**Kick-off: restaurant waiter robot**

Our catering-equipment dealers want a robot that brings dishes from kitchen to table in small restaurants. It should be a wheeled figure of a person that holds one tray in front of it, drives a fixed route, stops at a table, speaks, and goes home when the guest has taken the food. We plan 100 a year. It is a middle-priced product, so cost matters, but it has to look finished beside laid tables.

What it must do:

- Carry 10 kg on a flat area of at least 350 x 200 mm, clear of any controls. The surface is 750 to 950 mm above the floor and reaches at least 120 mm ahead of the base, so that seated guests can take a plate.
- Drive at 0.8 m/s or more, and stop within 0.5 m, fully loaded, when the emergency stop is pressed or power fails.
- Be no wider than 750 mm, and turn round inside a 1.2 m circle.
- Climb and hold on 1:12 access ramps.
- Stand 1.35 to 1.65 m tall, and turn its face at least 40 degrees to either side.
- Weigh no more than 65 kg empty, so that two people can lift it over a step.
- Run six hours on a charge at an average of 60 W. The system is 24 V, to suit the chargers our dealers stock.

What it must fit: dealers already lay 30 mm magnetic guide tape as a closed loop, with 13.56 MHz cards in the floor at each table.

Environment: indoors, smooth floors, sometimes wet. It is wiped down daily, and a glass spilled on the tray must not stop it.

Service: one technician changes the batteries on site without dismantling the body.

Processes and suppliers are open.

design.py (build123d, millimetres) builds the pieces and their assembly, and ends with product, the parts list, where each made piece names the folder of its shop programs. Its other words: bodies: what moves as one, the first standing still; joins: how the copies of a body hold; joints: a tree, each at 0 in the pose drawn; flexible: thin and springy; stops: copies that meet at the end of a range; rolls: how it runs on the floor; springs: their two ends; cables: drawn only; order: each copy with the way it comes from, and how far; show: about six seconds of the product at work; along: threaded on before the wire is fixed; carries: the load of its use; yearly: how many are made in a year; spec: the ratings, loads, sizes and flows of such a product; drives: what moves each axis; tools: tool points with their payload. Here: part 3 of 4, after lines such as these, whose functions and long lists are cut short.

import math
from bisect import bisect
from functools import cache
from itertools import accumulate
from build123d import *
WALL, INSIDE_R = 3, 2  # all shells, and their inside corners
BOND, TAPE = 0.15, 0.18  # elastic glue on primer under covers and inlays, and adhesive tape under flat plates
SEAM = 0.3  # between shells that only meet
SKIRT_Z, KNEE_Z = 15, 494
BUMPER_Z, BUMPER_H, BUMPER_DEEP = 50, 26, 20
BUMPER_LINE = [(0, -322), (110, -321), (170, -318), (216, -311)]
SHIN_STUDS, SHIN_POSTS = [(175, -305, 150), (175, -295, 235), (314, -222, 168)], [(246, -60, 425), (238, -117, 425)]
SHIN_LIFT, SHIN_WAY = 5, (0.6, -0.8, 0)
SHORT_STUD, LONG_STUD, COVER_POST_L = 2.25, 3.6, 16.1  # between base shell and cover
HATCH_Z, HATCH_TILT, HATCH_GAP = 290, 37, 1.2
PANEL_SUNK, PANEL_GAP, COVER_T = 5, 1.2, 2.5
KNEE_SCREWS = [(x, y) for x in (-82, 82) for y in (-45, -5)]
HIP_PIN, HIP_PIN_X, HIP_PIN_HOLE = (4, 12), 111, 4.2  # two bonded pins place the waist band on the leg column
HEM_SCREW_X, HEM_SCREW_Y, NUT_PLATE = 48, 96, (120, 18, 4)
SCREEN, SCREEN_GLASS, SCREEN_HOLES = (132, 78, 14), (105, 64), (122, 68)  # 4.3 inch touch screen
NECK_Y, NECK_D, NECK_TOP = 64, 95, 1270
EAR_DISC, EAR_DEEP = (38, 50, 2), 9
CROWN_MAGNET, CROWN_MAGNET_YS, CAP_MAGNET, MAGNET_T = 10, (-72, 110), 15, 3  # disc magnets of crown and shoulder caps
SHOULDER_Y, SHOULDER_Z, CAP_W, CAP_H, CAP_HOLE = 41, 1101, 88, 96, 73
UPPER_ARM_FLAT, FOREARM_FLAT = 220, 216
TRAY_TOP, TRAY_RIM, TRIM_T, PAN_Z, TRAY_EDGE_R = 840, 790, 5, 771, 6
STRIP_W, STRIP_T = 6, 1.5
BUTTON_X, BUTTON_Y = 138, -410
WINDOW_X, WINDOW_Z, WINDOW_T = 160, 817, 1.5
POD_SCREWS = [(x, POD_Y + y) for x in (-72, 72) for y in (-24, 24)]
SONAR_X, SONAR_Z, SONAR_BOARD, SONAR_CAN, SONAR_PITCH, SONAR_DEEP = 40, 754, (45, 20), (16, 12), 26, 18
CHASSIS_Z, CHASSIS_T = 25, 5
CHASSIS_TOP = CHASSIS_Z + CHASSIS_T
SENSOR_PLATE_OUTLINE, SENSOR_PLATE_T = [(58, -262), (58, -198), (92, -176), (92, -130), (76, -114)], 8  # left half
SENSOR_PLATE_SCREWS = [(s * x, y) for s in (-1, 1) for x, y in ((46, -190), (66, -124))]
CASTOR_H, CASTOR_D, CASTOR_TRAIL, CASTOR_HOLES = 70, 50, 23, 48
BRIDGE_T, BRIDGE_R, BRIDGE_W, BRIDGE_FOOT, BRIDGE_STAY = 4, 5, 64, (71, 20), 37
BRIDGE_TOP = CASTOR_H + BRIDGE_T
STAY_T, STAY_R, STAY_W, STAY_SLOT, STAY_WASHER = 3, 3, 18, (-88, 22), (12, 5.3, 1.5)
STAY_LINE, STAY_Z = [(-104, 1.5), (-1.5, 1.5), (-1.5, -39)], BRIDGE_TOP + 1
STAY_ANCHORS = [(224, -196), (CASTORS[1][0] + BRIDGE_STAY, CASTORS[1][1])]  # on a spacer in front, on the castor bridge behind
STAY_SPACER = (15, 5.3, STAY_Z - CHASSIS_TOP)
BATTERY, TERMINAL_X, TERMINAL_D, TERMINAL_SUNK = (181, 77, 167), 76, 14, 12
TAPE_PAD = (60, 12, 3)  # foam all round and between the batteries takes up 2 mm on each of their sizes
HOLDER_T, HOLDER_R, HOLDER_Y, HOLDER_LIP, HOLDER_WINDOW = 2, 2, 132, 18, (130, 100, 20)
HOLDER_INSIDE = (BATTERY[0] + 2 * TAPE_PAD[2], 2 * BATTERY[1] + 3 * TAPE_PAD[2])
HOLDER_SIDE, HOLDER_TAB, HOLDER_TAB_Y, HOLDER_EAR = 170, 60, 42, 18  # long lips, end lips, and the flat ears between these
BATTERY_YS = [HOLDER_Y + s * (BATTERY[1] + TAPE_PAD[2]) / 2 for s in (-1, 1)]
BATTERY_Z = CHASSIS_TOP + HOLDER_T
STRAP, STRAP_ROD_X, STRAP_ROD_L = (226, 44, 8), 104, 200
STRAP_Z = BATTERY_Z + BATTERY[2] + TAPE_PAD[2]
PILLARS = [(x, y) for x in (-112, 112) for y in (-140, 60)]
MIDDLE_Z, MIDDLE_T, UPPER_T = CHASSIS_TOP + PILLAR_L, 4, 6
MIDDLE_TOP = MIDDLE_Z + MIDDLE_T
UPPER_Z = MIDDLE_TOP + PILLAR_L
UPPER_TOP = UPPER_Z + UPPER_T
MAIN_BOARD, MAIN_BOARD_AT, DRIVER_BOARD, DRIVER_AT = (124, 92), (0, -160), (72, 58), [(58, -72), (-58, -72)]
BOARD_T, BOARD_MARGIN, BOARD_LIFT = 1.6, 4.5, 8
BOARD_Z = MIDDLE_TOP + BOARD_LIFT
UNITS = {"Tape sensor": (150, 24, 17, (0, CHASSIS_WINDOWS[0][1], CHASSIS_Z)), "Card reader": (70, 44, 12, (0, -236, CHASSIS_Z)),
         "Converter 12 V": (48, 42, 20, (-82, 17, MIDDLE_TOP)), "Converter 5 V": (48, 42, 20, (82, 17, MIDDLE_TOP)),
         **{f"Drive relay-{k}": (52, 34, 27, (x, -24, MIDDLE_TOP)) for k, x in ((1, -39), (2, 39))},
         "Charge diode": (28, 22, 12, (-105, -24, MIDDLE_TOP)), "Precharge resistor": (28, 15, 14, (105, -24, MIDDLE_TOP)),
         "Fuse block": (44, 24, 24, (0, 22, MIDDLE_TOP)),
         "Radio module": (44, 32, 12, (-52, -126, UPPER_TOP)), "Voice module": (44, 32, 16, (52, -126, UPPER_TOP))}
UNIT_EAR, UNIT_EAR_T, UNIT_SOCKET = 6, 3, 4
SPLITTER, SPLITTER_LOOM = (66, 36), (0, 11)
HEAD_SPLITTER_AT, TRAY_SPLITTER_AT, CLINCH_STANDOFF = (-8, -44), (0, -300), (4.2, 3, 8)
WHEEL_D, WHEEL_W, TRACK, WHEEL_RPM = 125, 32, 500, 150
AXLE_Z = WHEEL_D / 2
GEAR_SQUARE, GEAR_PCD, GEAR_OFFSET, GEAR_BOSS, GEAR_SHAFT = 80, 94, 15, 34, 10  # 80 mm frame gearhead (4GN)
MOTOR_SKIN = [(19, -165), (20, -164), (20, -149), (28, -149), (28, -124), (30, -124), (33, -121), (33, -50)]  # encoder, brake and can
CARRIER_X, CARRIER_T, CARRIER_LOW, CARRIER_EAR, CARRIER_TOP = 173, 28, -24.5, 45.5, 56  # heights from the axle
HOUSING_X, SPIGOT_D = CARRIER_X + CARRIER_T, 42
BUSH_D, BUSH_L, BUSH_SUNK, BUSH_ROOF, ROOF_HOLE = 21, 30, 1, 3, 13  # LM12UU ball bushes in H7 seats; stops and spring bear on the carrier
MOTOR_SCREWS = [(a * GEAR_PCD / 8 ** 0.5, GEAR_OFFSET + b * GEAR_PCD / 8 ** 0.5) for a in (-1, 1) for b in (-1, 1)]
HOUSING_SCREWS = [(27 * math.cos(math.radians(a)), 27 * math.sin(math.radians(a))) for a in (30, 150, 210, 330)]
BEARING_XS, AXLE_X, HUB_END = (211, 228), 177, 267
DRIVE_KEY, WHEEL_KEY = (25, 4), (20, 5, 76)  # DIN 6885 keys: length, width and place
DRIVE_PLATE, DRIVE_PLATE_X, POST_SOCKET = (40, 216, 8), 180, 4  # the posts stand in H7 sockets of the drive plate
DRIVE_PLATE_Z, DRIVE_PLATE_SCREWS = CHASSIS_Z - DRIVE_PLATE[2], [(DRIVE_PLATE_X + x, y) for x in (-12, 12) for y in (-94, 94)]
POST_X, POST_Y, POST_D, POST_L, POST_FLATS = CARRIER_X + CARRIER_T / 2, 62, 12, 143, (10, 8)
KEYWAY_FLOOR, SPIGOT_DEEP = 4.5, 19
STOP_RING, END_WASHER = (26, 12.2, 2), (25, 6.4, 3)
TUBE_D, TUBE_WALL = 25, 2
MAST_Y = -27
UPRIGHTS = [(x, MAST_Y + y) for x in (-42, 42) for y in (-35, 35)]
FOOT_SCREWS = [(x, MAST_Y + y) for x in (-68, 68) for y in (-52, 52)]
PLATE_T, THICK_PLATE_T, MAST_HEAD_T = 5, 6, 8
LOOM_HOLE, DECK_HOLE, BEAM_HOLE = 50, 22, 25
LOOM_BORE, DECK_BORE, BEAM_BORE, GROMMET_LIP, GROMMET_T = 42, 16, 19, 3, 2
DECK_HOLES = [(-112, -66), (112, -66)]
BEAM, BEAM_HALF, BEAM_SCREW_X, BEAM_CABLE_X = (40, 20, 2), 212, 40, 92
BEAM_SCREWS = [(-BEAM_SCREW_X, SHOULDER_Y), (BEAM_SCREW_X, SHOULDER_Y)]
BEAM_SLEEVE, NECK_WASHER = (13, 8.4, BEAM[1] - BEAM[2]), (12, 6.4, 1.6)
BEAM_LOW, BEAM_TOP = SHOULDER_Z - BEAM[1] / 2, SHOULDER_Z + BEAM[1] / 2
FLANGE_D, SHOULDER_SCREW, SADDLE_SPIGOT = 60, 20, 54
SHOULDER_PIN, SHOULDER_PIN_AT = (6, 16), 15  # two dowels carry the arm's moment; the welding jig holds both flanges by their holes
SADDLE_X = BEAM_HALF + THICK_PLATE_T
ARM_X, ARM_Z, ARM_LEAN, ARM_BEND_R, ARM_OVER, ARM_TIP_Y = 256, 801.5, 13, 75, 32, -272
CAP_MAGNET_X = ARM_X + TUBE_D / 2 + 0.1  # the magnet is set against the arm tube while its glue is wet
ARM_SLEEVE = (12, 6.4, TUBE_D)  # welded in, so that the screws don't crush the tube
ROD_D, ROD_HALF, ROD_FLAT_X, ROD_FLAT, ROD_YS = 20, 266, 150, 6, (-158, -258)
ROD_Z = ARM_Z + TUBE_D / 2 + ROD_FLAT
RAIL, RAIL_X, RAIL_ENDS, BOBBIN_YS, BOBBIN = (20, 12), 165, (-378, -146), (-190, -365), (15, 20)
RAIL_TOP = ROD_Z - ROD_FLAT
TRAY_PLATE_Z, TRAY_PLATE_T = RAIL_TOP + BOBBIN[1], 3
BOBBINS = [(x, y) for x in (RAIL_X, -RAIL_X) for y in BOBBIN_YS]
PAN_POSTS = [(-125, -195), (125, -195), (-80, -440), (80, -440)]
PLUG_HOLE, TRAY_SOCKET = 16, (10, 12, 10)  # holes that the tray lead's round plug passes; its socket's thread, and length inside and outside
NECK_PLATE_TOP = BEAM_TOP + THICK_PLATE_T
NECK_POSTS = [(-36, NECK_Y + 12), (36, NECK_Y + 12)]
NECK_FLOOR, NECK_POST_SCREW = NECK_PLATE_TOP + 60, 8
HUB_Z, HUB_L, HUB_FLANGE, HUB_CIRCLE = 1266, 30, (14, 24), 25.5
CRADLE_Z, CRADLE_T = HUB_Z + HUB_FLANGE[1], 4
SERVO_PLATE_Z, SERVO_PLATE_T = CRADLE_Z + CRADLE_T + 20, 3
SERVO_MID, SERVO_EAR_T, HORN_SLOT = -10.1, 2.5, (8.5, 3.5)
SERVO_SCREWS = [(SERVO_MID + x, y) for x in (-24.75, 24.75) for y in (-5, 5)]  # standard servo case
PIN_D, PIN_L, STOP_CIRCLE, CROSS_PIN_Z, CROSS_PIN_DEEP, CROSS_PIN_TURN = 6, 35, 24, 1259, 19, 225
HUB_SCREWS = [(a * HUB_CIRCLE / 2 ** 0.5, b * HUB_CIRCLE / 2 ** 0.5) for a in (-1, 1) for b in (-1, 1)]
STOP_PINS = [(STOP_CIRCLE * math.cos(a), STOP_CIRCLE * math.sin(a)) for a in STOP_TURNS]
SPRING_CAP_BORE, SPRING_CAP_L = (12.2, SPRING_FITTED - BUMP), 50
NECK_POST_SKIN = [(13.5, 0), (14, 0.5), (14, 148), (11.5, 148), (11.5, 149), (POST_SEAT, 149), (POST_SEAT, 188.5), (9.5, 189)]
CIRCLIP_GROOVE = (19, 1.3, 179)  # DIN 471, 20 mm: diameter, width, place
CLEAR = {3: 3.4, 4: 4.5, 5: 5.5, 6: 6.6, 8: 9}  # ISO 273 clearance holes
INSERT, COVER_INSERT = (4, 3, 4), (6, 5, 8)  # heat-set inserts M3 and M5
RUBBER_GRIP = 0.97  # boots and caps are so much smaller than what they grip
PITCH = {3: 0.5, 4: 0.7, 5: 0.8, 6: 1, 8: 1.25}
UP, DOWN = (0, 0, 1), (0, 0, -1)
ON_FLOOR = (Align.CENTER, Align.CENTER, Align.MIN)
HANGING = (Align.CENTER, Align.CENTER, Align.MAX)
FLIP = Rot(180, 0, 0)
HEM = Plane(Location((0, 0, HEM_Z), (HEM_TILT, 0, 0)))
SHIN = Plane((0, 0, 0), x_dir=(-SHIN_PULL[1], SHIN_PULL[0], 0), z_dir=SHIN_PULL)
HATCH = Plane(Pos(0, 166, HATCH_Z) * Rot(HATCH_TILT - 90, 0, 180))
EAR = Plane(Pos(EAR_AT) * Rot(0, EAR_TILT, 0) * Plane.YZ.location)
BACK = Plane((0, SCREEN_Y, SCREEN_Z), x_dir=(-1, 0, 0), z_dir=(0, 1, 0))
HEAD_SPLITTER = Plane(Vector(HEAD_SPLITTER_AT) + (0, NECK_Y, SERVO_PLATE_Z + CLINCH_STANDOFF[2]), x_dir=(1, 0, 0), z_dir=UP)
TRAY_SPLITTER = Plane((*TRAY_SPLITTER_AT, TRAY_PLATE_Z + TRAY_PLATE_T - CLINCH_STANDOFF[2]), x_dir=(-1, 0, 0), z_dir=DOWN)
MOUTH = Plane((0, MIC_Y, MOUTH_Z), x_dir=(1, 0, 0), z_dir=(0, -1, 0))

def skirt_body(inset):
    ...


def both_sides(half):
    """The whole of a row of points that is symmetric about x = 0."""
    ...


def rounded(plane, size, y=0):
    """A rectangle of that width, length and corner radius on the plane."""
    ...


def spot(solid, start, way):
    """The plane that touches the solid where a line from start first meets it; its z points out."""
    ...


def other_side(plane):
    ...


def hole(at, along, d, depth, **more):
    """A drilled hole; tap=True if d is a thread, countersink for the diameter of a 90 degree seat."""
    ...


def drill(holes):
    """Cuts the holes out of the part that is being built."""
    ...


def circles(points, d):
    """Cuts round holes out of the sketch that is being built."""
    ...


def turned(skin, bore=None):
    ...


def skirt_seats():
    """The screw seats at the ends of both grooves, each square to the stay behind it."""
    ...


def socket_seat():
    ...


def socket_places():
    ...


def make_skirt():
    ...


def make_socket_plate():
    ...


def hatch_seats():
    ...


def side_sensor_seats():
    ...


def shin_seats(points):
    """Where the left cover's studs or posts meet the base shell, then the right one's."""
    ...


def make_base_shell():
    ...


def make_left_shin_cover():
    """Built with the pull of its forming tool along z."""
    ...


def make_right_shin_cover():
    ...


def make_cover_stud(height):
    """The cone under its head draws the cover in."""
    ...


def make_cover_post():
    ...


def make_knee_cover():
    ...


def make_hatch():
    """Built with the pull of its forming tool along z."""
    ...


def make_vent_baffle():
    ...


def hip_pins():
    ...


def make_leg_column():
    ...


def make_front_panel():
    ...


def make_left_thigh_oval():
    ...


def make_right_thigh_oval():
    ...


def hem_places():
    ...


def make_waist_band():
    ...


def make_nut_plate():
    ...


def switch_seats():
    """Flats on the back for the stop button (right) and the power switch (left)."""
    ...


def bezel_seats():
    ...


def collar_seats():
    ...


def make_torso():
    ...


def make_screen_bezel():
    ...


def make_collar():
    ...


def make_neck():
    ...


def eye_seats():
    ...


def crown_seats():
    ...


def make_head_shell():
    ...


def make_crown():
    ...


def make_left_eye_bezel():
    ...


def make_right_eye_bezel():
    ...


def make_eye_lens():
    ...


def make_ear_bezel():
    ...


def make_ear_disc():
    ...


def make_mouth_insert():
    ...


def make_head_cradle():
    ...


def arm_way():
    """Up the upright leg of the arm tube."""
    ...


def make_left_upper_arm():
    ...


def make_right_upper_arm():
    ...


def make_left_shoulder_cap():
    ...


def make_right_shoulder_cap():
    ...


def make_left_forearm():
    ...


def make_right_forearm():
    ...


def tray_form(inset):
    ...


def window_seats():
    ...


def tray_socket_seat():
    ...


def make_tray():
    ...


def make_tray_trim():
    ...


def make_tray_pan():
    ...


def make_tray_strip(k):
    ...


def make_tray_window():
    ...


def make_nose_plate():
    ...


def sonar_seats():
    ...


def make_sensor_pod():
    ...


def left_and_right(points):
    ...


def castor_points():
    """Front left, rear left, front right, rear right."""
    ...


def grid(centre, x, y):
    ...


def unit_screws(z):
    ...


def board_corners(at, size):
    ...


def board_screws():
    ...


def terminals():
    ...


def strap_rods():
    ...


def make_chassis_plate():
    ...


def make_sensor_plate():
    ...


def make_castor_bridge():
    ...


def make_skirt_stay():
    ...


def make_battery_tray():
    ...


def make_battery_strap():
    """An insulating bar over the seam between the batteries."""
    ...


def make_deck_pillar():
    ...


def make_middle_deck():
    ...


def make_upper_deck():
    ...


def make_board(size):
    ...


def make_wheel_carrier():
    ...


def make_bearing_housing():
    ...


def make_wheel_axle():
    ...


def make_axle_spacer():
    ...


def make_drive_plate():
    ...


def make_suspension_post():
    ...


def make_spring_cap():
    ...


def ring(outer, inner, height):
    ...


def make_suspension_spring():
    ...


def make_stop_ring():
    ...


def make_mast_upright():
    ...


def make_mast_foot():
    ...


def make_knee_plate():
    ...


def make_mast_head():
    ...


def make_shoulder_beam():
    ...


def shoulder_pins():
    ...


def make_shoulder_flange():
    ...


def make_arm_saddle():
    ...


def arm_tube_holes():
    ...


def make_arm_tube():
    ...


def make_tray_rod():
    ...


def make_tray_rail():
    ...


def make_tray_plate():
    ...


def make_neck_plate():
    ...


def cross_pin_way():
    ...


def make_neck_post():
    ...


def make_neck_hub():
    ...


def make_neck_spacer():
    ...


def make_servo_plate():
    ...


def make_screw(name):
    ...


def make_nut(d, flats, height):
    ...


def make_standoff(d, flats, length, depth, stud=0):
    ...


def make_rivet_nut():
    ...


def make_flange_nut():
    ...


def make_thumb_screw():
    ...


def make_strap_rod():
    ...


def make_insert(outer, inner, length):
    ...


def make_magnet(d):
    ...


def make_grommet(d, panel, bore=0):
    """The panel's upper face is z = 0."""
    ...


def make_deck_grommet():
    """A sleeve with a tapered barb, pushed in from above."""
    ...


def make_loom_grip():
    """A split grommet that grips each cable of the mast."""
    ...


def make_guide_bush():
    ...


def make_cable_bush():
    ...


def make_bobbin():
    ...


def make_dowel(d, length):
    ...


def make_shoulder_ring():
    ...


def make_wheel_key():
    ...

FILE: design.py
def make_circlip():
    with BuildPart() as clip:
        add(ring(23.5, CIRCLIP_GROOVE[0], 1.2))
        with Locations((0, -10, 0)):
            Box(3.6, 8, 4, mode=Mode.SUBTRACT)
    return clip.part


def make_gear_motor():
    """Gearhead, motor can, brake and encoder; the flange face is z = 0."""
    with BuildPart() as motor:
        extrude(rounded(Plane.XY, (GEAR_SQUARE, GEAR_SQUARE, 7), GEAR_OFFSET), amount=-50)
        with Locations((0, GEAR_OFFSET, 0)):
            add(turned(MOTOR_SKIN))
        Cylinder(GEAR_BOSS / 2 - 0.03, 3, align=ON_FLOOR)
        drill([hole((0, 0, 3), DOWN, GEAR_SHAFT + 0.1, 20), *[hole((x, y, 0), DOWN, 5, 14) for x, y in MOTOR_SCREWS]])
    return motor.part


def make_gear_motor_shaft():
    with BuildPart() as shaft:
        add(turned([(GEAR_SHAFT / 2 - 0.02, -16.9), (GEAR_SHAFT / 2 - 0.02, 31.5), (4.5, 32)]))
        with BuildSketch(Plane.XZ):
            with Locations((0, 18.5)):
                SlotOverall(DRIVE_KEY[0], DRIVE_KEY[1] - 0.04, rotation=90)
        extrude(amount=-6.5)
    return shaft.part


def make_drive_wheel():
    """A dished aluminium centre with a keyed hub; the middle of the tread is z = 0."""
    half, inner, outer = WHEEL_W / 2, BEARING_XS[1] + 11 - TRACK / 2, HUB_END - TRACK / 2
    with BuildPart() as wheel:
        add(turned([(10.5, inner), (10.5, inner + 2), (16, inner + 2), (16, -2), (48, -2), (48, -half), (52, -half), (52, half),
                    (48, half), (48, 3), (16, 3), (16, outer)], [(7.52, inner), (7.52, outer)]))
        with Locations((0, 5, 0)):
            Box(WHEEL_KEY[1] + 0.04, 9.6, 60, mode=Mode.SUBTRACT)
        with PolarLocations(33, 6):
            Hole(9)
    return wheel.part


def make_drive_tyre():
    with BuildPart() as tyre:
        with Locations((0, 0, -WHEEL_W / 2)):
            add(ring(WHEEL_D, 104, WHEEL_W))
        fillet(tyre.edges().filter_by(GeomType.CIRCLE).group_by(SortBy.RADIUS)[-1], 4)
    return tyre.part


def make_castor_plate():
    with BuildPart() as plate:
        with BuildSketch():
            RectangleRounded(60, 60, 5)
            circles(grid((0, 0), CASTOR_HOLES / 2, CASTOR_HOLES / 2), 6.2)
        extrude(amount=-2)
        add(turned([(3.6, -14), (5.8, -12.2), (4, -12.2), (4, -5.6), (18.4, -5.6), (14.4, -2)]))
    return plate.part


def castor_axle():
    return Location((-CASTOR_TRAIL, 0, CASTOR_D / 2 - CASTOR_H), (90, 0, 0))


def make_castor_fork():
    with BuildPart() as fork:
        with BuildSketch(Plane.YZ):
            with Locations((0, -10 - CASTOR_H)):
                RectangleRounded(29, 2 * CASTOR_H, 5)
                RectangleRounded(25, 2 * CASTOR_H - 4, 3, mode=Mode.SUBTRACT)
        extrude(amount=CASTOR_D, both=True)
        with BuildSketch(Plane.XZ) as side:
            Polygon((20, -10), (-20, -10), (-34, -54), (-20, -54), (20, -18), align=None)
            fillet(side.vertices().group_by(Axis.Y)[0], 6)
        extrude(amount=CASTOR_D, both=True, mode=Mode.INTERSECT)
        add(turned([(20, -10), (18.4, -6)]))
        Cylinder(4.1, 30, mode=Mode.SUBTRACT)
        with Locations(castor_axle()):
            add(turned([(5, -18.4), (5, -14.5), (3, -14.5), (3, 14.5), (5, 14.5), (5, 18.4)]))
    return fork.part


def make_castor_wheel():
    r = CASTOR_D / 2
    half = [(7.4, 12.3), (7.4, 4), (17, 4), (19, 10), (r - 3, 10), (r, 7)]
    with BuildPart() as wheel:
        with Locations(castor_axle()):
            add(turned([(x, -z) for x, z in half] + half[::-1], [(3.1, -12.3), (3.1, 12.3)]))
    return wheel.part


def make_battery():
    length, width, height = BATTERY
    with BuildPart() as battery:
        extrude(rounded(Plane.XY, (length, width, 4)), amount=height)
        chamfer(battery.edges().group_by(Axis.Z)[0] + battery.edges().group_by(Axis.Z)[-1], 2)
        with Locations(*[(x, 0, height - TERMINAL_SUNK) for x in (-TERMINAL_X, TERMINAL_X)]):
            Box(32, 30, TERMINAL_SUNK, align=ON_FLOOR, mode=Mode.SUBTRACT)
            add(turned([(TERMINAL_D / 2, 0), (TERMINAL_D / 2, 6), (4, 6), (4, 10)]))
    return battery.part


def make_terminal_boot():
    r = RUBBER_GRIP * TERMINAL_D / 2
    return turned([(r + 1.5, 0), (r + 1.5, 12), (3.5, 17)], [(r, 0), (r, 11.5), (2.1, 15.5), (2.1, 17)])


def make_unit(name, fins=0):
    """A potted unit in a flanged case, with its keyed socket on top."""
    length, width, height, _ = UNITS[name]
    with BuildPart() as unit:
        with BuildSketch():
            RectangleRounded(length + 4 * UNIT_EAR, min(width, 20) - 2, 3)
            circles([(s * (length / 2 + UNIT_EAR), 0) for s in (-1, 1)], CLEAR[4])
        extrude(amount=UNIT_EAR_T)
        extrude(rounded(Plane.XY, (length, width, 1)), amount=height)
        if fins:
            with Locations((0, 0, height)), GridLocations(length / (fins + 1), 0, fins, 1):
                Box(2.5, width, 8, mode=Mode.SUBTRACT)
        Box(min(length - 6, 38), 7, height + UNIT_SOCKET, align=ON_FLOOR)
    return unit.part


def make_bumper():
    half = BUMPER_H / 2
    with BuildPart() as bumper:
        with BuildLine(Plane.XY.offset(BUMPER_Z)) as path:
            Spline(*both_sides(BUMPER_LINE))
        with BuildSketch(Plane(path.line @ 0, x_dir=UP, z_dir=path.line % 0)):
            RectangleRounded(BUMPER_H, 2 * BUMPER_DEEP, half - 4)
        sweep()
        fillet([e for f in bumper.faces().filter_by(GeomType.PLANE) if abs(f.center().X) > 200 for e in f.edges()], 6)
        add(skirt_body(-BOND), mode=Mode.SUBTRACT)
    return bumper.part


def make_stop_button_body():
    with BuildPart() as button:
        add(turned([(11, -13), (11, 0), (14.75, 0), (14.75, 10), (13.5, 11)]))
        drill([hole((0, 0, 11), DOWN, 18.1, 12)])
    return button.part


def make_stop_button_head():
    with BuildPart() as head:
        add(turned([(9, 4), (9, 20), (20, 20), (20, 39)]))
        fillet(head.edges().sort_by(Axis.Z)[-1], 9.5)
    return head.part


def make_stop_button_contacts():
    with BuildPart() as contacts:
        extrude(rounded(Plane.XY.offset(-13), (29.5, 29.5, 2)), amount=-6)
        with Locations((0, 0, -19)), GridLocations(10, 0, 2, 1):
            Box(9.7, 38, 28, align=HANGING)
    return contacts.part


def make_panel_button(rise, depth):
    """A button or breaker with a threaded barrel of 19 mm."""
    return turned([(8, -depth), (8, -14), (9.5, -14), (9.5, 0), (11.5, 0), (11.5, 2), (10, 3), (10, rise - 1), (9, rise)])


def make_charging_socket():
    """Its three contacts are sleeves, sunk in the insulator."""
    with BuildPart() as socket:
        add(make_panel_button(8, 22))
        with Locations((0, 0, -6)):
            add(ring(17, 14, 14), mode=Mode.SUBTRACT)
            with PolarLocations(4, 3):
                Cylinder(1.25, 14, align=ON_FLOOR, mode=Mode.SUBTRACT)
    return socket.part


def make_socket_cap():
    r = RUBBER_GRIP * 10
    return turned([(11.5, 3), (11.5, 8), (13, 8), (13, 9.5)], [(r, 3), (r, 8), (0, 8), (0, 9.5)])


def make_tray_socket():
    d, inside, outside = TRAY_SOCKET
    return turned([(d / 2, -inside), (d / 2, 0), (6.5, 0), (6.5, 2), (4, 2), (4, outside)])


def make_ultrasonic_sensor():
    """Sender and receiver side by side on a small board, with a socket behind; their faces are z = 0."""
    d, length = SONAR_CAN
    with BuildPart() as sensor:
        with Locations((0, 0, -length)):
            Box(*SONAR_BOARD, BOARD_T, align=HANGING)
            Box(10, 6, SONAR_DEEP - length, align=HANGING)
        with GridLocations(SONAR_PITCH, 0, 2, 1):
            Cylinder(d / 2, length, align=HANGING)
    return sensor.part


def make_round_sensor(d, depth):
    return turned([(d / 2, -depth), (d / 2, 0), (d / 2 + 2, 0), (d / 2 + 1.5, 1.5), (d / 2 - 1, 1.5), (d / 2 - 1, 1)])


def make_infrared_ranger():
    with BuildPart() as ranger:
        Box(36, 14, 10, align=HANGING)
        with GridLocations(20, 0, 2, 1):
            Cylinder(4.5, 2, align=ON_FLOOR)
    return ranger.part


def make_touch_screen():
    with BuildPart() as screen:
        with BuildSketch():
            RectangleRounded(*SCREEN[:2], 3)
            circles(grid((0, 0), SCREEN_HOLES[0] / 2, SCREEN_HOLES[1] / 2), CLEAR[3])
        extrude(amount=-3)
        Box(*SCREEN_GLASS, 7, align=ON_FLOOR)
        Box(90, 54, SCREEN[2] - 7, align=HANGING)
    return screen.part


def make_speaker():
    return turned([(8.5, -5.5), (8.5, -3), (16.3, -3), (20, -1), (20, 0), (17.4, 0), (6, -1.8)])


def make_servo_case():
    with BuildPart() as case:
        with Locations((SERVO_MID, 0, 10)):
            Box(40.4, 20, 36.7, align=HANGING)
        with BuildSketch():
            with Locations((SERVO_MID, 0)):
                RectangleRounded(54.5, 20, 1.6)
            circles(SERVO_SCREWS, 4.4)
        extrude(amount=SERVO_EAR_T)
        Cylinder(6.5, 11.6, align=ON_FLOOR)
        drill([hole((0, 0, 11.6), DOWN, 6, 8)])
    return case.part


def make_servo_output():
    """The splined shaft with its straight horn."""
    with BuildPart() as output:
        add(turned([(2.95, 3.7), (2.95, 12.1), (4.15, 12.1), (4.15, 16.6)]))
        with BuildSketch(Plane.XY.offset(13.6)):
            SlotOverall(20, HORN_SLOT[0] - 0.1, rotation=90)
        extrude(amount=3)
    return output.part


# ---------------------------------------------------------------- assembly
# Machine screws without a lock nut go in with medium thread locker
# Hatch and pan screws have a dry nylon patch in its place, as the liquid cracks ABS
SCREWS = {"Castor bolt": "ISO7380 M6x16", "Bridge screw": "ISO7380 M5x10", "Sensor plate screw": "ISO7380 M5x16",
          "Post screw": "ISO7380 M6x16", "Motor screw": "ISO4762 M5x40", "Housing screw": "ISO4762 M4x14", "Spacer screw": "ISO4762 M5x55",
          "Wheel screw, thread lock": "ISO7380 M6x12", "Drive plate screw": "ISO7380 M6x16", "Pillar screw": "ISO7380 M8x16",
          "Floor sensor screw": "ISO7380 M4x12", "Unit screw": "ISO7380 M4x8", "Board screw": "ISO7380 M3x6", "Mast screw": "ISO7380 M6x12",
          "Skirt screw": "ISO7380 M5x16", "Stay screw": "ISO7380 M5x20", "Knee screw": "ISO7380 M5x12", "Bezel screw": "ISO7380 M3x6",
          "Hatch screw": "ISO7380 M5x20", "Torso screw": "ISO7380 M5x12", "Screen screw": "TAPPING 2.9x9.5",
          "Beam screw": "ISO4762 M8x35", "Shoulder screw": "ISO4762 M6x60", "Rod screw": "ISO4762 M6x40",
          "Rail screw": "ISO4762 M6x25", "Bobbin screw": "ISO4762 M4x16", "Tray plate screw": "ISO10642 M4x8",
          "Pan screw": "ISO7380 M4x10", "Pod screw": "TAPPING 2.9x9.5", "Neck post screw": "ISO10642 M4x12",
          "Neck screw": "ISO7380 M6x12", "Servo plate screw": "ISO7380 M4x10", "Servo screw": "ISO7380 M3x6", "Collar screw": "ISO7380 M3x6"}
SIDES = [Rot(0, 0, 0), Rot(0, 0, 180)]  # the right wheel module is the left one turned round


def on_axle(x):
    return [side * Pos(x, 0, AXLE_Z) * Plane.YZ.location for side in SIDES]


def on_posts(z):
    return [side * Pos(POST_X, y, z) for side in SIDES for y in (-POST_Y, POST_Y)]


def at_shoulders(x):
    return [Pos(s * x, SHOULDER_Y, SHOULDER_Z) * Rot(-ARM_LEAN, 0, 0) * side * Plane.YZ.location for s, side in zip((1, -1), SIDES)]


def level(points, z, turn=Rot(0, 0, 0)):
    return [Pos(x, y, z) * turn for x, y in points]


def placed(part, places):
    return [place * part for place in places]


def screws(name, places):
    return placed(make_screw(SCREWS[name]), places)


def seated(seats, lift=0):
    return [seat.offset(lift).location for seat in seats]


if __name__ == "__main__":
    castors = level(castor_points(), CASTOR_H, Rot(0, 0, -90))
    castor_bolts = [p for at in castor_points() for p in grid(at, CASTOR_HOLES / 2, CASTOR_HOLES / 2)]
    front_anchors, rear_anchors = [left_and_right([anchor]) for anchor in STAY_ANCHORS]
    stays = [Plane((*tuple(s.offset(-WALL - STAY_WASHER[2]).origin)[:2], STAY_Z), x_dir=s.z_dir, z_dir=UP).location for s in skirt_seats()]
    bearings = [place for pair in zip(*map(on_axle, BEARING_XS)) for place in pair]
    bushes = [post * Pos(0, 0, z) for post in on_posts(AXLE_Z) for z in (CARRIER_EAR - BUSH_ROOF - BUSH_L, CARRIER_LOW + BUSH_SUNK)]
    cap_z = CHASSIS_Z - POST_SOCKET + POST_L - SPRING_CAP_BORE[1]
    holder, pad_z = Pos(0, HOLDER_Y, CHASSIS_TOP), HOLDER_LIP - TAPE_PAD[1] / 2 - 1
    pads = [*[holder * side * Plane((-HOLDER_INSIDE[0] / 2, y, pad_z), x_dir=(0, 1, 0), z_dir=(1, 0, 0)).location
              for side in SIDES for y in (-HOLDER_TAB_Y, HOLDER_TAB_Y)],
            *[holder * side * Pos(0, HOLDER_INSIDE[1] / 2, pad_z) * Rot(90, 0, 0) for side in SIDES],
            holder * Pos(0, TAPE_PAD[2] / 2, pad_z) * Rot(90, 0, 0),
            *level(grid((0, HOLDER_Y), (BATTERY[0] - TAPE_PAD[0]) / 2 - 3, TAPE_PAD[1]), STRAP_Z, FLIP)]
    flanges = [at_shoulders(BEAM_HALF)[0], at_shoulders(SADDLE_X)[1] * Rot(0, 180, 0)]
    shoulder_dowels = [p * Pos(s * x, y, 0) for s, p in zip((1, -1), at_shoulders(BEAM_HALF)) for x, y in shoulder_pins()]
    splitter_posts = [plane * Pos(x, y, 0) for plane in (HEAD_SPLITTER, TRAY_SPLITTER) for x, y in board_corners((0, 0), SPLITTER)]
    arm_sleeves = [Pos(x, 0, 0) * Plane(h["at"], z_dir=h["along"]).location for x in (ARM_X, -ARM_X) for h in arm_tube_holes()]
    neck = Pos(0, NECK_Y, 0)
    neck_bearings = [neck * Pos(0, 0, z) for z in (HUB_Z, HUB_Z + HUB_L - 7)]
    cross_pin = Plane((0, NECK_Y, CROSS_PIN_Z), z_dir=cross_pin_way()).offset(NECK_POST_SKIN[1][0] - CROSS_PIN_DEEP)

    servo = neck * Pos(0, 0, SERVO_PLATE_Z + SERVO_PLATE_T + SERVO_EAR_T) * FLIP
    buttons = level([(BUTTON_X, BUTTON_Y), (-BUTTON_X, BUTTON_Y)], TRAY_TOP)
    panel_nuts = [*seated(socket_places(), -WALL), *seated(switch_seats()[1:], -WALL), *[b * Pos(0, 0, -WALL) for b in buttons]]
    stop, studs, posts = switch_seats()[0].location, shin_seats(SHIN_STUDS), shin_seats(SHIN_POSTS)
    strips = [Pos(0, 0, TRAY_TOP - SEAM), Pos(0, 0, TRAY_TOP - SEAM + STRIP_T) * Rot(0, 180, 0)]
    windows = [window_seats()[0].offset(TAPE).location, window_seats()[1].offset(TAPE + WINDOW_T).location * Rot(0, 180, 0)]
    assembly = Compound(children=[
        Pos(0, 0, CHASSIS_Z) * make_chassis_plate(),  # Chassis plate-1
        *placed(make_castor_bridge(), [Pos(x, y, CHASSIS_TOP) * SIDES[x < 0] for x, y in castor_points()]),  # Castor bridge
        *placed(make_castor_plate(), castors),  # Castor plate
        *placed(make_castor_fork(), castors),  # Castor fork
        *placed(make_castor_wheel(), castors),  # Castor wheel
        *screws("Castor bolt", level(castor_bolts, CASTOR_H - 2, FLIP)),  # Castor bolt
        *placed(make_nut(6, 10, 7), level(castor_bolts, BRIDGE_TOP)),  # Castor nut
        *screws("Bridge screw", level([p for at in castor_points() for p in grid(at, *BRIDGE_FOOT)], CHASSIS_TOP + BRIDGE_T)),  # Bridge screw
        *placed(make_rivet_nut(), level(rear_anchors, BRIDGE_TOP) + seated(hatch_seats(), 0.1)),  # Rivet nut
        Pos(0, 0, CHASSIS_Z - SENSOR_PLATE_T) * make_sensor_plate(),  # Sensor plate-1
        *screws("Sensor plate screw", level(SENSOR_PLATE_SCREWS, CHASSIS_Z - SENSOR_PLATE_T, FLIP)),  # Sensor plate screw
        *placed(make_drive_plate(), [side * Pos(0, 0, DRIVE_PLATE_Z) for side in SIDES]),  # Drive plate
        *screws("Drive plate screw", level(left_and_right(DRIVE_PLATE_SCREWS), DRIVE_PLATE_Z, FLIP)),  # Drive plate screw
        *placed(make_suspension_post(), on_posts(CHASSIS_Z - POST_SOCKET)),  # Suspension post
        *placed(make_stop_ring(), on_posts(CHASSIS_Z)),  # Stop ring
        *placed(make_suspension_spring(), on_posts(AXLE_Z + CARRIER_EAR)),  # Suspension spring
        *placed(make_spring_cap(), on_posts(cap_z)),  # Spring cap
        *screws("Post screw", [p * FLIP for p in on_posts(DRIVE_PLATE_Z)] + on_posts(cap_z + SPRING_CAP_L)),  # Post screw
        *placed(make_wheel_carrier(), on_axle(CARRIER_X)),  # Wheel carrier
        *placed(make_guide_bush(), bushes),  # Guide bush
        *placed(make_gear_motor(), on_axle(CARRIER_X)),  # Gear motor
        *placed(make_gear_motor_shaft(), on_axle(CARRIER_X)),  # Gear motor shaft
        *screws("Motor screw", [p * Pos(x, y, 0) for p in on_axle(HOUSING_X) for x, y in MOTOR_SCREWS]),  # Motor screw
        *placed(make_bearing_housing(), on_axle(HOUSING_X)),  # Bearing housing
        *screws("Housing screw", [p * Pos(x, y, 6) for p in on_axle(HOUSING_X) for x, y in HOUSING_SCREWS]),  # Housing screw
        *placed(ring(35, 21.5, 11), bearings),  # Axle bearing outer ring
        *placed(ring(21.4, 15, 11), bearings),  # Axle bearing inner ring
        *placed(make_wheel_axle(), on_axle(AXLE_X)),  # Wheel axle
        *placed(make_axle_spacer(), on_axle(BEARING_XS[0] + 11)),  # Axle spacer
        *placed(make_wheel_key(), [side * Pos(AXLE_X + WHEEL_KEY[2], 0, AXLE_Z + KEYWAY_FLOOR) for side in SIDES]),  # Wheel key
        *placed(make_drive_wheel(), on_axle(TRACK / 2)),  # Drive wheel
        *placed(make_drive_tyre(), on_axle(TRACK / 2)),  # Drive tyre
        *placed(ring(*END_WASHER), on_axle(HUB_END)),  # Wheel washer
        *screws("Wheel screw, thread lock", on_axle(HUB_END + END_WASHER[2])),  # Wheel screw, thread lock
        holder * make_battery_tray(),  # Battery tray-1
        *placed(make_battery(), level([(0, y) for y in BATTERY_YS], BATTERY_Z)),  # Battery
        *placed(make_terminal_boot(), level(terminals(), BATTERY_Z + BATTERY[2] - TERMINAL_SUNK)),  # Terminal boot
        *placed(Box(*TAPE_PAD, align=ON_FLOOR), pads),  # Tape pad
        Pos(0, HOLDER_Y, STRAP_Z) * make_battery_strap(),  # Battery strap-1
        *placed(make_strap_rod(), level(strap_rods(), CHASSIS_Z + STRAP_ROD_L)),  # Strap rod
        *placed(make_nut(6, 10, 5.2), level(strap_rods(), BATTERY_Z)),  # Rod nut
        *placed(ring(*NECK_WASHER), level(strap_rods(), STRAP_Z + STRAP[2])),  # Strap washer
        *placed(make_nut(6, 10, 7), level(strap_rods(), STRAP_Z + STRAP[2] + NECK_WASHER[2])),  # Strap nut
        *placed(make_deck_pillar(), level(PILLARS, CHASSIS_TOP) + level(PILLARS, MIDDLE_TOP)),  # Deck pillar
        *screws("Pillar screw", level(PILLARS, CHASSIS_Z, FLIP)),  # Pillar screw
        *placed(make_nut(8, 13, 9), level(PILLARS, UPPER_TOP)),  # Pillar nut
        Pos(0, 0, MIDDLE_Z) * make_middle_deck(),  # Middle deck-1
        Pos(0, 0, UPPER_Z) * make_upper_deck(),  # Upper deck-1
        Pos(*MAIN_BOARD_AT, BOARD_Z) * make_board(MAIN_BOARD),  # Main board-1
        *placed(make_board(DRIVER_BOARD), level(DRIVER_AT, BOARD_Z)),  # Motor driver board
        *placed(make_standoff(3, 5.5, BOARD_LIFT, 6, 6), level(board_screws(), MIDDLE_TOP)),  # Board standoff
        *screws("Board screw", [p * Pos(0, 0, BOARD_T) for p in level(board_screws(), BOARD_Z) + splitter_posts]),  # Board screw
        Pos(UNITS["Tape sensor"][3]) * make_unit("Tape sensor"),  # Tape sensor-1
        Pos(UNITS["Card reader"][3]) * make_unit("Card reader"),  # Card reader-1
        Pos(UNITS["Converter 12 V"][3]) * make_unit("Converter 12 V", 8),  # Converter 12 V-1
        Pos(UNITS["Converter 5 V"][3]) * make_unit("Converter 5 V", 8),  # Converter 5 V-1
        *placed(make_unit("Drive relay-1"), [Pos(UNITS[f"Drive relay-{k}"][3]) for k in (1, 2)]),  # Drive relay
        Pos(UNITS["Precharge resistor"][3]) * make_unit("Precharge resistor"),  # Precharge resistor-1
        Pos(UNITS["Charge diode"][3]) * make_unit("Charge diode"),  # Charge diode-1
        Pos(UNITS["Fuse block"][3]) * make_unit("Fuse block"),  # Fuse block-1
        Pos(UNITS["Radio module"][3]) * make_unit("Radio module"),  # Radio module-1
        Pos(UNITS["Voice module"][3]) * make_unit("Voice module"),  # Voice module-1
        *screws("Floor sensor screw", level(unit_screws(CHASSIS_Z), CHASSIS_Z + UNIT_EAR_T)),  # Floor sensor screw
        *screws("Unit screw", [p for z in (MIDDLE_TOP, UPPER_TOP) for p in level(unit_screws(z), z + UNIT_EAR_T)]),  # Unit screw
        Pos(0, 0, UPPER_TOP) * make_mast_foot(),  # Mast foot-1
        *placed(make_mast_upright(), level(UPRIGHTS, UPPER_TOP + PLATE_T)),  # Mast upright
        Pos(0, 0, KNEE_Z - WALL - PLATE_T) * make_knee_plate(),  # Knee plate-1
        Pos(0, 0, BEAM_LOW - MAST_HEAD_T) * make_mast_head(),  # Mast head-1
        *placed(make_deck_grommet(), level(DECK_HOLES, MIDDLE_TOP)),  # Deck grommet
        Pos(0, MAST_Y, UPPER_TOP) * make_grommet(LOOM_HOLE, UPPER_T, LOOM_BORE),  # Lower mast grommet-1
        Pos(0, MAST_Y, KNEE_Z - WALL) * make_loom_grip(),  # Loom grip-1
        Pos(0, MAST_Y, BEAM_LOW) * make_grommet(LOOM_HOLE, MAST_HEAD_T, LOOM_BORE),  # Upper mast grommet-1
        Pos(BEAM_CABLE_X, SHOULDER_Y, BEAM_TOP) * make_grommet(BEAM_HOLE, BEAM[2], BEAM_BORE),  # Beam grommet-1
        *screws("Mast screw", level(FOOT_SCREWS, UPPER_TOP + PLATE_T)),  # Mast screw
        Pos() * make_skirt(),  # Skirt-1
        *placed(make_skirt_stay(), stays),  # Skirt stay
        *placed(ring(*STAY_WASHER), seated(skirt_seats(), -WALL - STAY_WASHER[2])),  # Stay washer
        *screws("Skirt screw", seated(skirt_seats())),  # Skirt screw
        *placed(make_flange_nut(), [p * FLIP for p in seated(skirt_seats(), -WALL - STAY_WASHER[2] - STAY_T)]),  # Skirt nut
        *screws("Stay screw", level(rear_anchors, STAY_Z + STAY_T)),  # Stay screw
        *placed(ring(*STAY_SPACER), level(front_anchors, CHASSIS_TOP)),  # Stay spacer
        *screws("Spacer screw", level(front_anchors, STAY_Z + STAY_T)),  # Spacer screw
        Pos() * make_bumper(),  # Bumper-1
        socket_seat().location * make_socket_plate(),  # Socket plate-1
        seated(socket_places(), WINDOW_T)[0] * make_panel_button(6, 34),  # Circuit breaker-1
        seated(socket_places(), WINDOW_T)[1] * make_charging_socket(),  # Charging socket-1
        seated(socket_places(), WINDOW_T)[1] * make_socket_cap(),  # Socket cap-1
        *placed(make_nut(19, 22, 3), [p * FLIP for p in panel_nuts]),  # Panel nut
        Pos() * make_base_shell(),  # Base shell-1
        *placed(make_round_sensor(10, 14), seated(side_sensor_seats())),  # Side sensor
        SHIN.location * make_left_shin_cover(),  # Left shin cover-1
        other_side(SHIN).location * make_right_shin_cover(),  # Right shin cover-1
        *placed(make_cover_stud(SHORT_STUD), seated(studs[:2] + studs[3:5])),  # Short cover stud
        *placed(make_cover_stud(LONG_STUD), seated(studs[2::3])),  # Long cover stud
        *placed(make_cover_post(), seated(posts)),  # Cover post
        *placed(make_insert(*COVER_INSERT), [p * FLIP for p in seated(posts)]),  # Cover insert
        *placed(make_thumb_screw(), [p * FLIP for p in seated(posts, -WALL - 0.1)]),  # Cover screw
        Pos() * make_knee_cover(),  # Knee cover-1
        HATCH.location * make_hatch(),  # Service hatch-1
        HATCH.location * make_vent_baffle(),  # Vent baffle-1
        *screws("Hatch screw", seated(hatch_seats(), HATCH_GAP + WALL + TAPE)),  # Hatch screw
        Pos() * make_leg_column(),  # Leg column-1
        *screws("Knee screw", level(KNEE_SCREWS, KNEE_Z + WALL)),  # Knee screw
        Pos() * make_front_panel(),  # Front panel-1
        Pos() * make_left_thigh_oval(),  # Left thigh oval-1
        Pos() * make_right_thigh_oval(),  # Right thigh oval-1
        *placed(make_dowel(*HIP_PIN), [Pos(p) * Pos(0, 0, -HIP_PIN[1] / 2) for p in hip_pins()]),  # Hip pin
        Pos() * make_waist_band(),  # Waist band-1
        HEM * Pos(0, HEM_SCREW_Y, -WALL - TAPE - PLATE_T) * make_nut_plate(),  # Nut plate-1
        Pos() * make_torso(),  # Torso-1
        *screws("Torso screw", [p * Pos(0, 0, WALL) for p in hem_places()]),  # Torso screw
        Pos() * make_screen_bezel(),  # Screen bezel-1
        *placed(make_insert(*INSERT), seated(bezel_seats())),  # Bezel insert
        *screws("Bezel screw", seated(bezel_seats(), BOND + COVER_T + 0.05)),  # Bezel screw
        BACK.offset(-7).location * make_touch_screen(),  # Touch screen-1
        *screws("Screen screw", [BACK * p for p in level(grid((0, 0), SCREEN_HOLES[0] / 2, SCREEN_HOLES[1] / 2), -10, FLIP)]),  # Screen screw
        stop * make_stop_button_body(),  # Emergency stop body-1
        stop * make_stop_button_head(),  # Emergency stop head-1
        stop * Pos(0, 0, -WALL) * FLIP * ring(29, 22, 6),  # Emergency stop nut-1
        stop * make_stop_button_contacts(),  # Emergency stop contacts-1
        switch_seats()[1].location * make_panel_button(5, 30),  # Power switch-1
        Pos(0, SHOULDER_Y, SHOULDER_Z) * make_shoulder_beam(),  # Shoulder beam-1
        *placed(make_shoulder_flange(), flanges),  # Shoulder flange
        *placed(make_dowel(*SHOULDER_PIN), shoulder_dowels),  # Shoulder dowel
        *placed(make_shoulder_ring(), at_shoulders((SADDLE_X + UPPER_ARM_FLAT) / 2)),  # Shoulder ring
        at_shoulders(SADDLE_X)[0] * make_cable_bush(),  # Cable bush-1
        *placed(ring(*BEAM_SLEEVE), level(BEAM_SCREWS, BEAM_LOW + BEAM[2])),  # Beam sleeve
        *screws("Beam screw", level(BEAM_SCREWS, NECK_PLATE_TOP)),  # Beam screw
        *placed(make_arm_saddle(), at_shoulders(SADDLE_X)),  # Arm saddle
        *placed(make_arm_tube(), [Pos(ARM_X, 0, 0), Pos(-ARM_X, 0, 0)]),  # Arm tube
        *placed(ring(*ARM_SLEEVE), arm_sleeves),  # Arm sleeve
        *screws("Shoulder screw", [p * Pos(0, s * SHOULDER_SCREW, 0) for p in at_shoulders(ARM_X + TUBE_D / 2) for s in (-1, 1)]),  # Shoulder screw
        Pos() * make_left_upper_arm(),  # Left upper arm-1
        Pos() * make_right_upper_arm(),  # Right upper arm-1
        Pos() * make_left_shoulder_cap(),  # Left shoulder cap-1
        Pos() * make_right_shoulder_cap(),  # Right shoulder cap-1
        *placed(make_magnet(CAP_MAGNET), at_shoulders(CAP_MAGNET_X)),  # Cap magnet
        Pos() * make_left_forearm(),  # Left forearm-1
        Pos() * make_right_forearm(),  # Right forearm-1
        *placed(make_tray_rod(), [Pos(0, y, ROD_Z) for y in ROD_YS]),  # Tray rod
        *screws("Rod screw", level([(x, y) for x in (ARM_X, -ARM_X) for y in ROD_YS], ARM_Z - TUBE_D / 2, FLIP)),  # Rod screw
        *placed(make_tray_rail(), [Pos(x, 0, RAIL_TOP) for x in (RAIL_X, -RAIL_X)]),  # Tray rail
        *screws("Rail screw", level([(x, y) for x in (RAIL_X, -RAIL_X) for y in ROD_YS], RAIL_TOP - RAIL[1], FLIP)),  # Rail screw
        *placed(make_bobbin(), level(BOBBINS, RAIL_TOP)),  # Tray bobbin
        *screws("Bobbin screw", level(BOBBINS, RAIL_TOP - RAIL[1], FLIP)),  # Bobbin screw
        Pos(0, 0, TRAY_PLATE_Z) * make_tray_plate(),  # Tray plate-1
        *screws("Tray plate screw", level(BOBBINS + PAN_POSTS, TRAY_PLATE_Z + TRAY_PLATE_T)),  # Tray plate screw
        *placed(make_standoff(4, 7, 60, 10), level(PAN_POSTS, PAN_Z + WALL)),  # Pan standoff
        Pos() * make_tray(),  # Tray-1
        tray_socket_seat().offset(BOND).location * make_tray_socket(),  # Tray socket-1
        tray_socket_seat().offset(-WALL).location * FLIP * make_nut(TRAY_SOCKET[0], 13, 2.5),  # Tray socket nut-1
        Pos(0, 0, TRAY_RIM - TRIM_T) * make_tray_trim(),  # Tray trim-1
        Pos() * make_tray_pan(),  # Tray pan-1
        *screws("Pan screw", level(PAN_POSTS, PAN_Z, FLIP)),  # Pan screw
        *placed(make_tray_strip(0), strips),  # Outer tray strip
        *placed(make_tray_strip(1), strips),  # Second tray strip
        *placed(make_tray_strip(2), strips),  # Third tray strip
        *placed(make_tray_strip(3), strips),  # Inner tray strip
        *placed(make_tray_window(), windows),  # Tray window
        *placed(make_infrared_ranger(), seated([spot(tray_form(WALL), s.origin, -s.z_dir) for s in window_seats()])),  # Infrared ranger
        spot(tray_form(0), (0, -600, WINDOW_Z), (0, 1, 0)).offset(TAPE).location * make_nose_plate(),  # Nose plate-1
        *placed(make_panel_button(8, 28), buttons),  # Return button
        Pos() * make_sensor_pod(),  # Sensor pod-1
        *screws("Pod screw", level(POD_SCREWS, PAN_Z + WALL)),  # Pod screw
        *placed(make_ultrasonic_sensor(), seated(sonar_seats())),  # Ultrasonic sensor
        Pos(0, 0, BEAM_TOP) * make_neck_plate(),  # Neck plate-1
        neck * Pos(0, 0, NECK_PLATE_TOP) * make_neck_post(),  # Neck post-1
        *screws("Neck post screw", level([(-NECK_POST_SCREW, NECK_Y), (NECK_POST_SCREW, NECK_Y)], BEAM_TOP, FLIP)),  # Neck post screw
        *placed(make_standoff(6, 10, 60, 12, 10), level(NECK_POSTS, NECK_PLATE_TOP)),  # Neck standoff
        neck * Pos(0, 0, NECK_FLOOR) * make_neck(),  # Neck-1
        *placed(ring(*NECK_WASHER), level(NECK_POSTS, NECK_FLOOR + WALL)),  # Neck washer
        *screws("Neck screw", level(NECK_POSTS, NECK_FLOOR + WALL + NECK_WASHER[2])),  # Neck screw
        Pos() * make_collar(),  # Collar-1
        *placed(make_insert(*INSERT), seated(collar_seats())),  # Collar insert
        *screws("Collar screw", seated(collar_seats(), BOND + COVER_T + 0.05)),  # Collar screw
        *placed(ring(32, 23.9, 7), neck_bearings),  # Neck bearing outer ring
        *placed(ring(23.8, 20, 7), neck_bearings),  # Neck bearing inner ring
        neck_bearings[0] * Pos(0, 0, 7) * make_neck_spacer(),  # Neck spacer-1
        neck * Pos(0, 0, HUB_Z + HUB_L + 0.05) * make_circlip(),  # Neck circlip-1
        neck * Pos(0, 0, HUB_Z) * make_neck_hub(),  # Neck hub-1
        cross_pin.location * make_dowel(PIN_D, PIN_L),  # Stop pin-1
        *placed(make_dowel(PIN_D, PIN_L), [neck * p for p in level(STOP_PINS, CRADLE_Z - PIN_L)]),  # Stop pin
        Pos() * make_head_cradle(),  # Head cradle-1
        *placed(make_standoff(4, 7, 20, 10, 8), [neck * p for p in level(HUB_SCREWS, CRADLE_Z + CRADLE_T)]),  # Servo standoff
        neck * Pos(0, 0, SERVO_PLATE_Z) * make_servo_plate(),  # Servo plate-1
        *screws("Servo plate screw", [neck * p for p in level(HUB_SCREWS, SERVO_PLATE_Z + SERVO_PLATE_T)]),  # Servo plate screw
        servo * make_servo_case(),  # Neck servo case-1
        servo * make_servo_output(),  # Neck servo output-1
        *screws("Servo screw", [servo * p for p in level(SERVO_SCREWS, 0, FLIP)]),  # Servo screw
        Pos() * make_head_shell(),  # Head shell-1
        Pos() * make_crown(),  # Crown-1
        *placed(make_magnet(CROWN_MAGNET), seated(crown_seats(), -MAGNET_T) + seated(crown_seats())),  # Crown magnet
        Pos() * make_left_eye_bezel(),  # Left eye bezel-1
        Pos() * make_right_eye_bezel(),  # Right eye bezel-1
        *placed(make_eye_lens(), seated(eye_seats(), -11)),  # Eye lens
        *placed(turned([(13, -2), (13, 0), (11, 0), (11, 3), (8, 5)]), seated(eye_seats(), -17)),  # Eye lamp
        *placed(make_ear_bezel(), seated([EAR, other_side(EAR)])),  # Ear bezel
        *placed(make_ear_disc(), seated([EAR, other_side(EAR)], -EAR_DEEP)),  # Ear disc
        *placed(make_speaker(), seated([EAR, other_side(EAR)], -EAR_DEEP - 5)),  # Speaker
        Pos() * make_mouth_insert(),  # Mouth insert-1
        MOUTH.location * Cylinder(4.85, 4.5, align=HANGING),  # Microphone-1
        *placed(make_board(SPLITTER), seated([HEAD_SPLITTER, TRAY_SPLITTER])),  # Splitter
        *placed(ring(*CLINCH_STANDOFF), [p * Pos(0, 0, -CLINCH_STANDOFF[2]) for p in splitter_posts]),  # Splitter standoff
    ])


# ---------------------------------------------------------------- product
def made(material, finish, *names):
    return {name: {"folder": name.lower().replace(" ", "_"), "material": material, "finish": finish} for name in names}


def bought(name, material, finish, grams, *threads):
    return {"bought": name, "material": material, "finish": finish, "grams": grams, **({"threads": list(threads)} if threads else {})}


def grommet(d, bore, panel, grams):
    return {**bought(f"rubber grommet for a {d} mm hole, {d} x {bore}, {panel} mm panel", "rubber", "black rubber", grams), "flexible": True}


def thread(male, d, start, end, at=(0, 0), pitch=None):
    return {"male": male, "d": d, "pitch": pitch or PITCH[d], "from": [*at, start], "to": [*at, end]}


def copies(name, last, first=1):
    return [f"{name}-{k}" for k in range(first, last + 1)]


def share(name, k, each):
    """The copies that belong to the k-th of several like groups."""
    return copies(name, k * each, (k - 1) * each + 1)


def put(names, way=None, travel=60):
    names = [names] if isinstance(names, str) else names
    return {"put": names, "from": list(way), "travel": travel} if way else {"put": names}


def lead(name, *moves):
    return {"put": [name], "path": [list(move) for move in moves]}


def group(name, *steps):
    return {"group": name, "steps": list(steps)}


def bearing(name, k):
    return [f"{name} bearing outer ring-{k}", f"{name} bearing inner ring-{k}"]


def castor_steps(k):
    return [group(f"castor {k}", put(f"Castor bridge-{k}"), *([] if k % 2 else [put(f"Rivet nut-{k // 2}", UP)]),
                  put([f"Castor {part}-{k}" for part in ("plate", "fork", "wheel")], DOWN), put(share("Castor bolt", k, 4), DOWN, 80),
                  put(share("Castor nut", k, 4), UP)),
            put(f"@castor {k}", UP, 100), put(share("Bridge screw", k, 4), UP)]


def drive_steps(k):
    """The module is built on the bench, and its posts are tightened with the carrier on them. It goes in from below, motor first."""
    s, bushes = 3 - 2 * k, share("Guide bush", k, 4)
    out, inward = (s, 0, 0), (-s, 0, 0)
    return [group(f"axle {k}", put(f"Bearing housing-{k}"), put(bearing("Axle", 2 * k - 1), inward), put(f"Wheel axle-{k}", inward, 100),
                  put(f"Axle spacer-{k}", out), put(bearing("Axle", 2 * k), out), put(f"Wheel key-{k}", UP)),
            group(f"drive {k}", put(f"Wheel carrier-{k}"), put(bushes[::2], DOWN, 80), put(bushes[1::2], DOWN),
                  put(f"@axle {k}", out), put(share("Housing screw", k, 4), out, 90),
                  put([f"Gear motor-{k}", f"Gear motor shaft-{k}"], inward), put(share("Motor screw", k, 4), out, 110),
                  put([f"Drive wheel-{k}", f"Drive tyre-{k}"], out), put(f"Wheel washer-{k}", out), put(f"Wheel screw, thread lock-{k}", out)),
            group(f"module {k}", put(f"Drive plate-{k}"), put(share("Suspension post", k, 2), UP), put(share("Stop ring", k, 2), UP, 160),
                  put(f"@drive {k}", UP, 160), put(share("Post screw", k, 2), DOWN), put(share("Suspension spring", k, 2), UP, 80),
                  put(share("Spring cap", k, 2), UP, 80), put(share("Post screw", k + 2, 2), UP)),
            {**lead(f"@module {k}", (s * 70, 0, -70), (0, 0, -120)), "turn": {"at": [s * 80, 0, 44], "axis": [0, s, 0], "angle": 45}},
            put(share("Drive plate screw", k, 4), DOWN)]


def shin_steps(side, k):
    studs, posts = [shin_seats(points)[(k - 1) * len(points):] for points in (SHIN_STUDS, SHIN_POSTS)]
    feet = [*zip([*share("Short cover stud", k, 2), f"Long cover stud-{k}"], studs),
            *[pair for name in ("Cover post", "Cover insert") for pair in zip(share(name, k, 2), posts)]]
    return [group(f"{side} shin", put(f"{side} shin cover-1"), *[fitted(name, seat, -1) for name, seat in feet]),
            lead(f"@{side} shin", (0, 0, SHIN_LIFT), Vector((3 - 2 * k) * SHIN_WAY[0], SHIN_WAY[1]) * 200),
            *[fitted(name, seat, -1, 30) for name, seat in zip(share("Cover screw", k, 2), posts)]]


def arm_steps(side, k):
    out, sleeves = Vector(3 - 2 * k, 0, 0), share("Arm sleeve", k, 4)
    return [group(f"{side} tube", put(f"Arm tube-{k}"), put(sleeves[:2], out), put(sleeves[2:], DOWN)),
            group(f"{side} arm", put(f"{side} upper arm-1"), put(f"Arm saddle-{k}", out, 100), put(f"@{side} tube", -arm_way(), 380),
                  lead(f"{side} forearm-1", (0, -80, -37), (0, -230, 0)), put(f"Shoulder ring-{k}", -out)),
            put(f"@{side} arm", out, 140), put(share("Shoulder screw", k, 2), out, 140),
            group(f"{side} cap", put(f"{side} shoulder cap-1"), put(f"Cap magnet-{k}", -out)), put(f"@{side} cap", out, 80)]


def fitted(name, seat, way=1, travel=60):
    return put(name, seat.z_dir * way, travel)


# The cables have no steps of their own: each is laid and plugged in before the shell that covers it goes on
ORDER = [
    put("Chassis plate-1"), *[step for k in (1, 2, 3, 4) for step in castor_steps(k)],
    group("holder", put("Battery tray-1"), put(copies("Tape pad", 6), UP)),
    put("@holder", UP, 80), put(copies("Strap rod", 2), UP, 80), put(copies("Rod nut", 2), UP, 220), put(copies("Stay spacer", 2), UP),
    group("floor sensors", put("Sensor plate-1"), put(["Tape sensor-1", "Card reader-1"], UP), put(copies("Floor sensor screw", 4), UP)),
    put("@floor sensors", DOWN), put(copies("Sensor plate screw", 4), DOWN),
    put(copies("Deck pillar", 4), UP, 180), put(copies("Pillar screw", 4), DOWN),
    group("electrics", put("Middle deck-1"), put(copies("Board standoff", 12) + copies("Deck grommet", 2), UP),
          put(["Main board-1", *copies("Motor driver board", 2)], UP),
          put(copies("Board screw", 12), UP), put(["Converter 12 V-1", "Converter 5 V-1", "Fuse block-1"], UP),
          put([*copies("Drive relay", 2), "Precharge resistor-1", "Charge diode-1"], UP), put(copies("Unit screw", 14), UP)),
    put("@electrics", UP, 80), put(copies("Deck pillar", 8, 5), UP), put("Upper deck-1", UP), put(copies("Pillar nut", 4), UP),
    put(["Radio module-1", "Voice module-1", "Lower mast grommet-1"], UP), put(copies("Unit screw", 18, 15), UP),
    group("mast", put("Mast foot-1"), put(copies("Mast upright", 4), UP), put("Knee plate-1", UP, 620), put("Mast head-1", UP),
          lead("Loom grip-1", (0, 0, 20), (0, -120, 0)), put("Upper mast grommet-1", UP)),
    put("@mast", UP), put(copies("Mast screw", 4), UP),
    group("skirt", put("Skirt-1"),
          *[lead(name, seat.z_dir * -110, (0, 0, -90)) for k, seat in enumerate(skirt_seats(), 1)
            for name in (f"Stay washer-{k}", f"Skirt stay-{k}")],
          *[fitted(f"Skirt screw-{k}", seat) for k, seat in enumerate(skirt_seats(), 1)], put("Bumper-1", (0, -1, 0)),
          *[lead(f"Skirt nut-{k}", seat.z_dir * -40, (0, 0, -60)) for k, seat in enumerate(skirt_seats(), 1)],
          fitted("Socket plate-1", socket_seat()), fitted(["Circuit breaker-1", "Charging socket-1"], socket_seat()),
          fitted(copies("Panel nut", 2), socket_seat(), -1, 260), fitted("Socket cap-1", socket_seat())),
    put("@skirt", UP, 1100), put(copies("Stay screw", 2) + copies("Spacer screw", 2), UP, 220),
    group("base", put("Base shell-1"), *[fitted(f"Rivet nut-{k}", seat) for k, seat in enumerate(hatch_seats(), 3)],
          *[fitted(f"Side sensor-{k}", seat) for k, seat in enumerate(side_sensor_seats(), 1)],
          *shin_steps("Left", 1), *shin_steps("Right", 2), put("Knee cover-1", (0, -1, 0), 220)),
    lead("@base", (0, 0, 400), (0, 40, 0), (0, 0, 650)), *drive_steps(1), *drive_steps(2),
    group("legs", put("Leg column-1"), put("Front panel-1", (0, -1, 0), 100), put("Left thigh oval-1", (1, 0, 0), 80),
          put("Right thigh oval-1", (-1, 0, 0), 80), put(copies("Hip pin", 2), UP)),
    lead("@legs", (0, 0, 400), (0, 40, 0), (0, 0, 220)), put(copies("Knee screw", 4), UP, 620),
    group("screen", put("Screen bezel-1"), put("Touch screen-1", (0, -1, 0)), put(copies("Screen screw", 4), (0, -1, 0))),

    group("beam", put("Shoulder beam-1"), put("Shoulder flange-1", (1, 0, 0)), put("Shoulder flange-2", (-1, 0, 0)),
          put(copies("Beam sleeve", 2), UP), put(["Cable bush-1", *copies("Shoulder dowel", 2)], (1, 0, 0)),
          put(copies("Shoulder dowel", 4, 3), (-1, 0, 0)), put("Beam grommet-1", UP)),
    group("torso", put("Waist band-1"), lead("Nut plate-1", HEM.z_dir * -1, HEM.y_dir * -70, (0, 0, 80)), put("Torso-1", UP),
          fitted(copies("Torso screw", 2), HEM, 1, 320), *[fitted(f"Bezel insert-{k}", seat) for k, seat in enumerate(bezel_seats(), 1)],
          *[fitted(f"Collar insert-{k}", seat) for k, seat in enumerate(collar_seats(), 1)],
          fitted(["Emergency stop body-1", "Emergency stop head-1"], switch_seats()[0]), fitted("Power switch-1", switch_seats()[1]),
          *[lead(name, switch_seats()[k].z_dir * -130, (30 - 60 * k, 0, 0), (0, 0, 160))
            for name, k in (("Emergency stop nut-1", 0), ("Emergency stop contacts-1", 0), ("Panel nut-3", 1))],
          put("@beam", (1, 0, 0), 460)),
    put("@torso", UP, 320), put("@screen", (0, 1, 0)), *[fitted(f"Bezel screw-{k}", seat) for k, seat in enumerate(bezel_seats(), 1)],
    group("hub", put("Neck hub-1"), put(bearing("Neck", 1), DOWN), put("Neck spacer-1", UP), put(bearing("Neck", 2), UP),
          put(copies("Stop pin", 3, 2), DOWN)),
    group("neck", put("Neck plate-1"), put("Neck post-1", UP), put(copies("Neck post screw", 2), DOWN), put(copies("Neck standoff", 2), UP, 220),
          put("Stop pin-1", cross_pin_way()), put("@hub", UP), put("Neck circlip-1", UP)),
    put("@neck", UP, 120), put(copies("Beam screw", 2), UP, 240),
    put("Neck-1", UP, 180), put(copies("Neck washer", 2), UP, 160), put(copies("Neck screw", 2), UP, 160),
    put("Collar-1", UP, 180), *[fitted(f"Collar screw-{k}", seat) for k, seat in enumerate(collar_seats(), 1)],
    *[group(f"eye {k}", put(f"{side} eye bezel-1"), fitted(f"Eye lens-{k}", seat), fitted(f"Eye lamp-{k}", seat, -1))
      for k, (side, seat) in enumerate(zip(("Left", "Right"), eye_seats()), 1)],
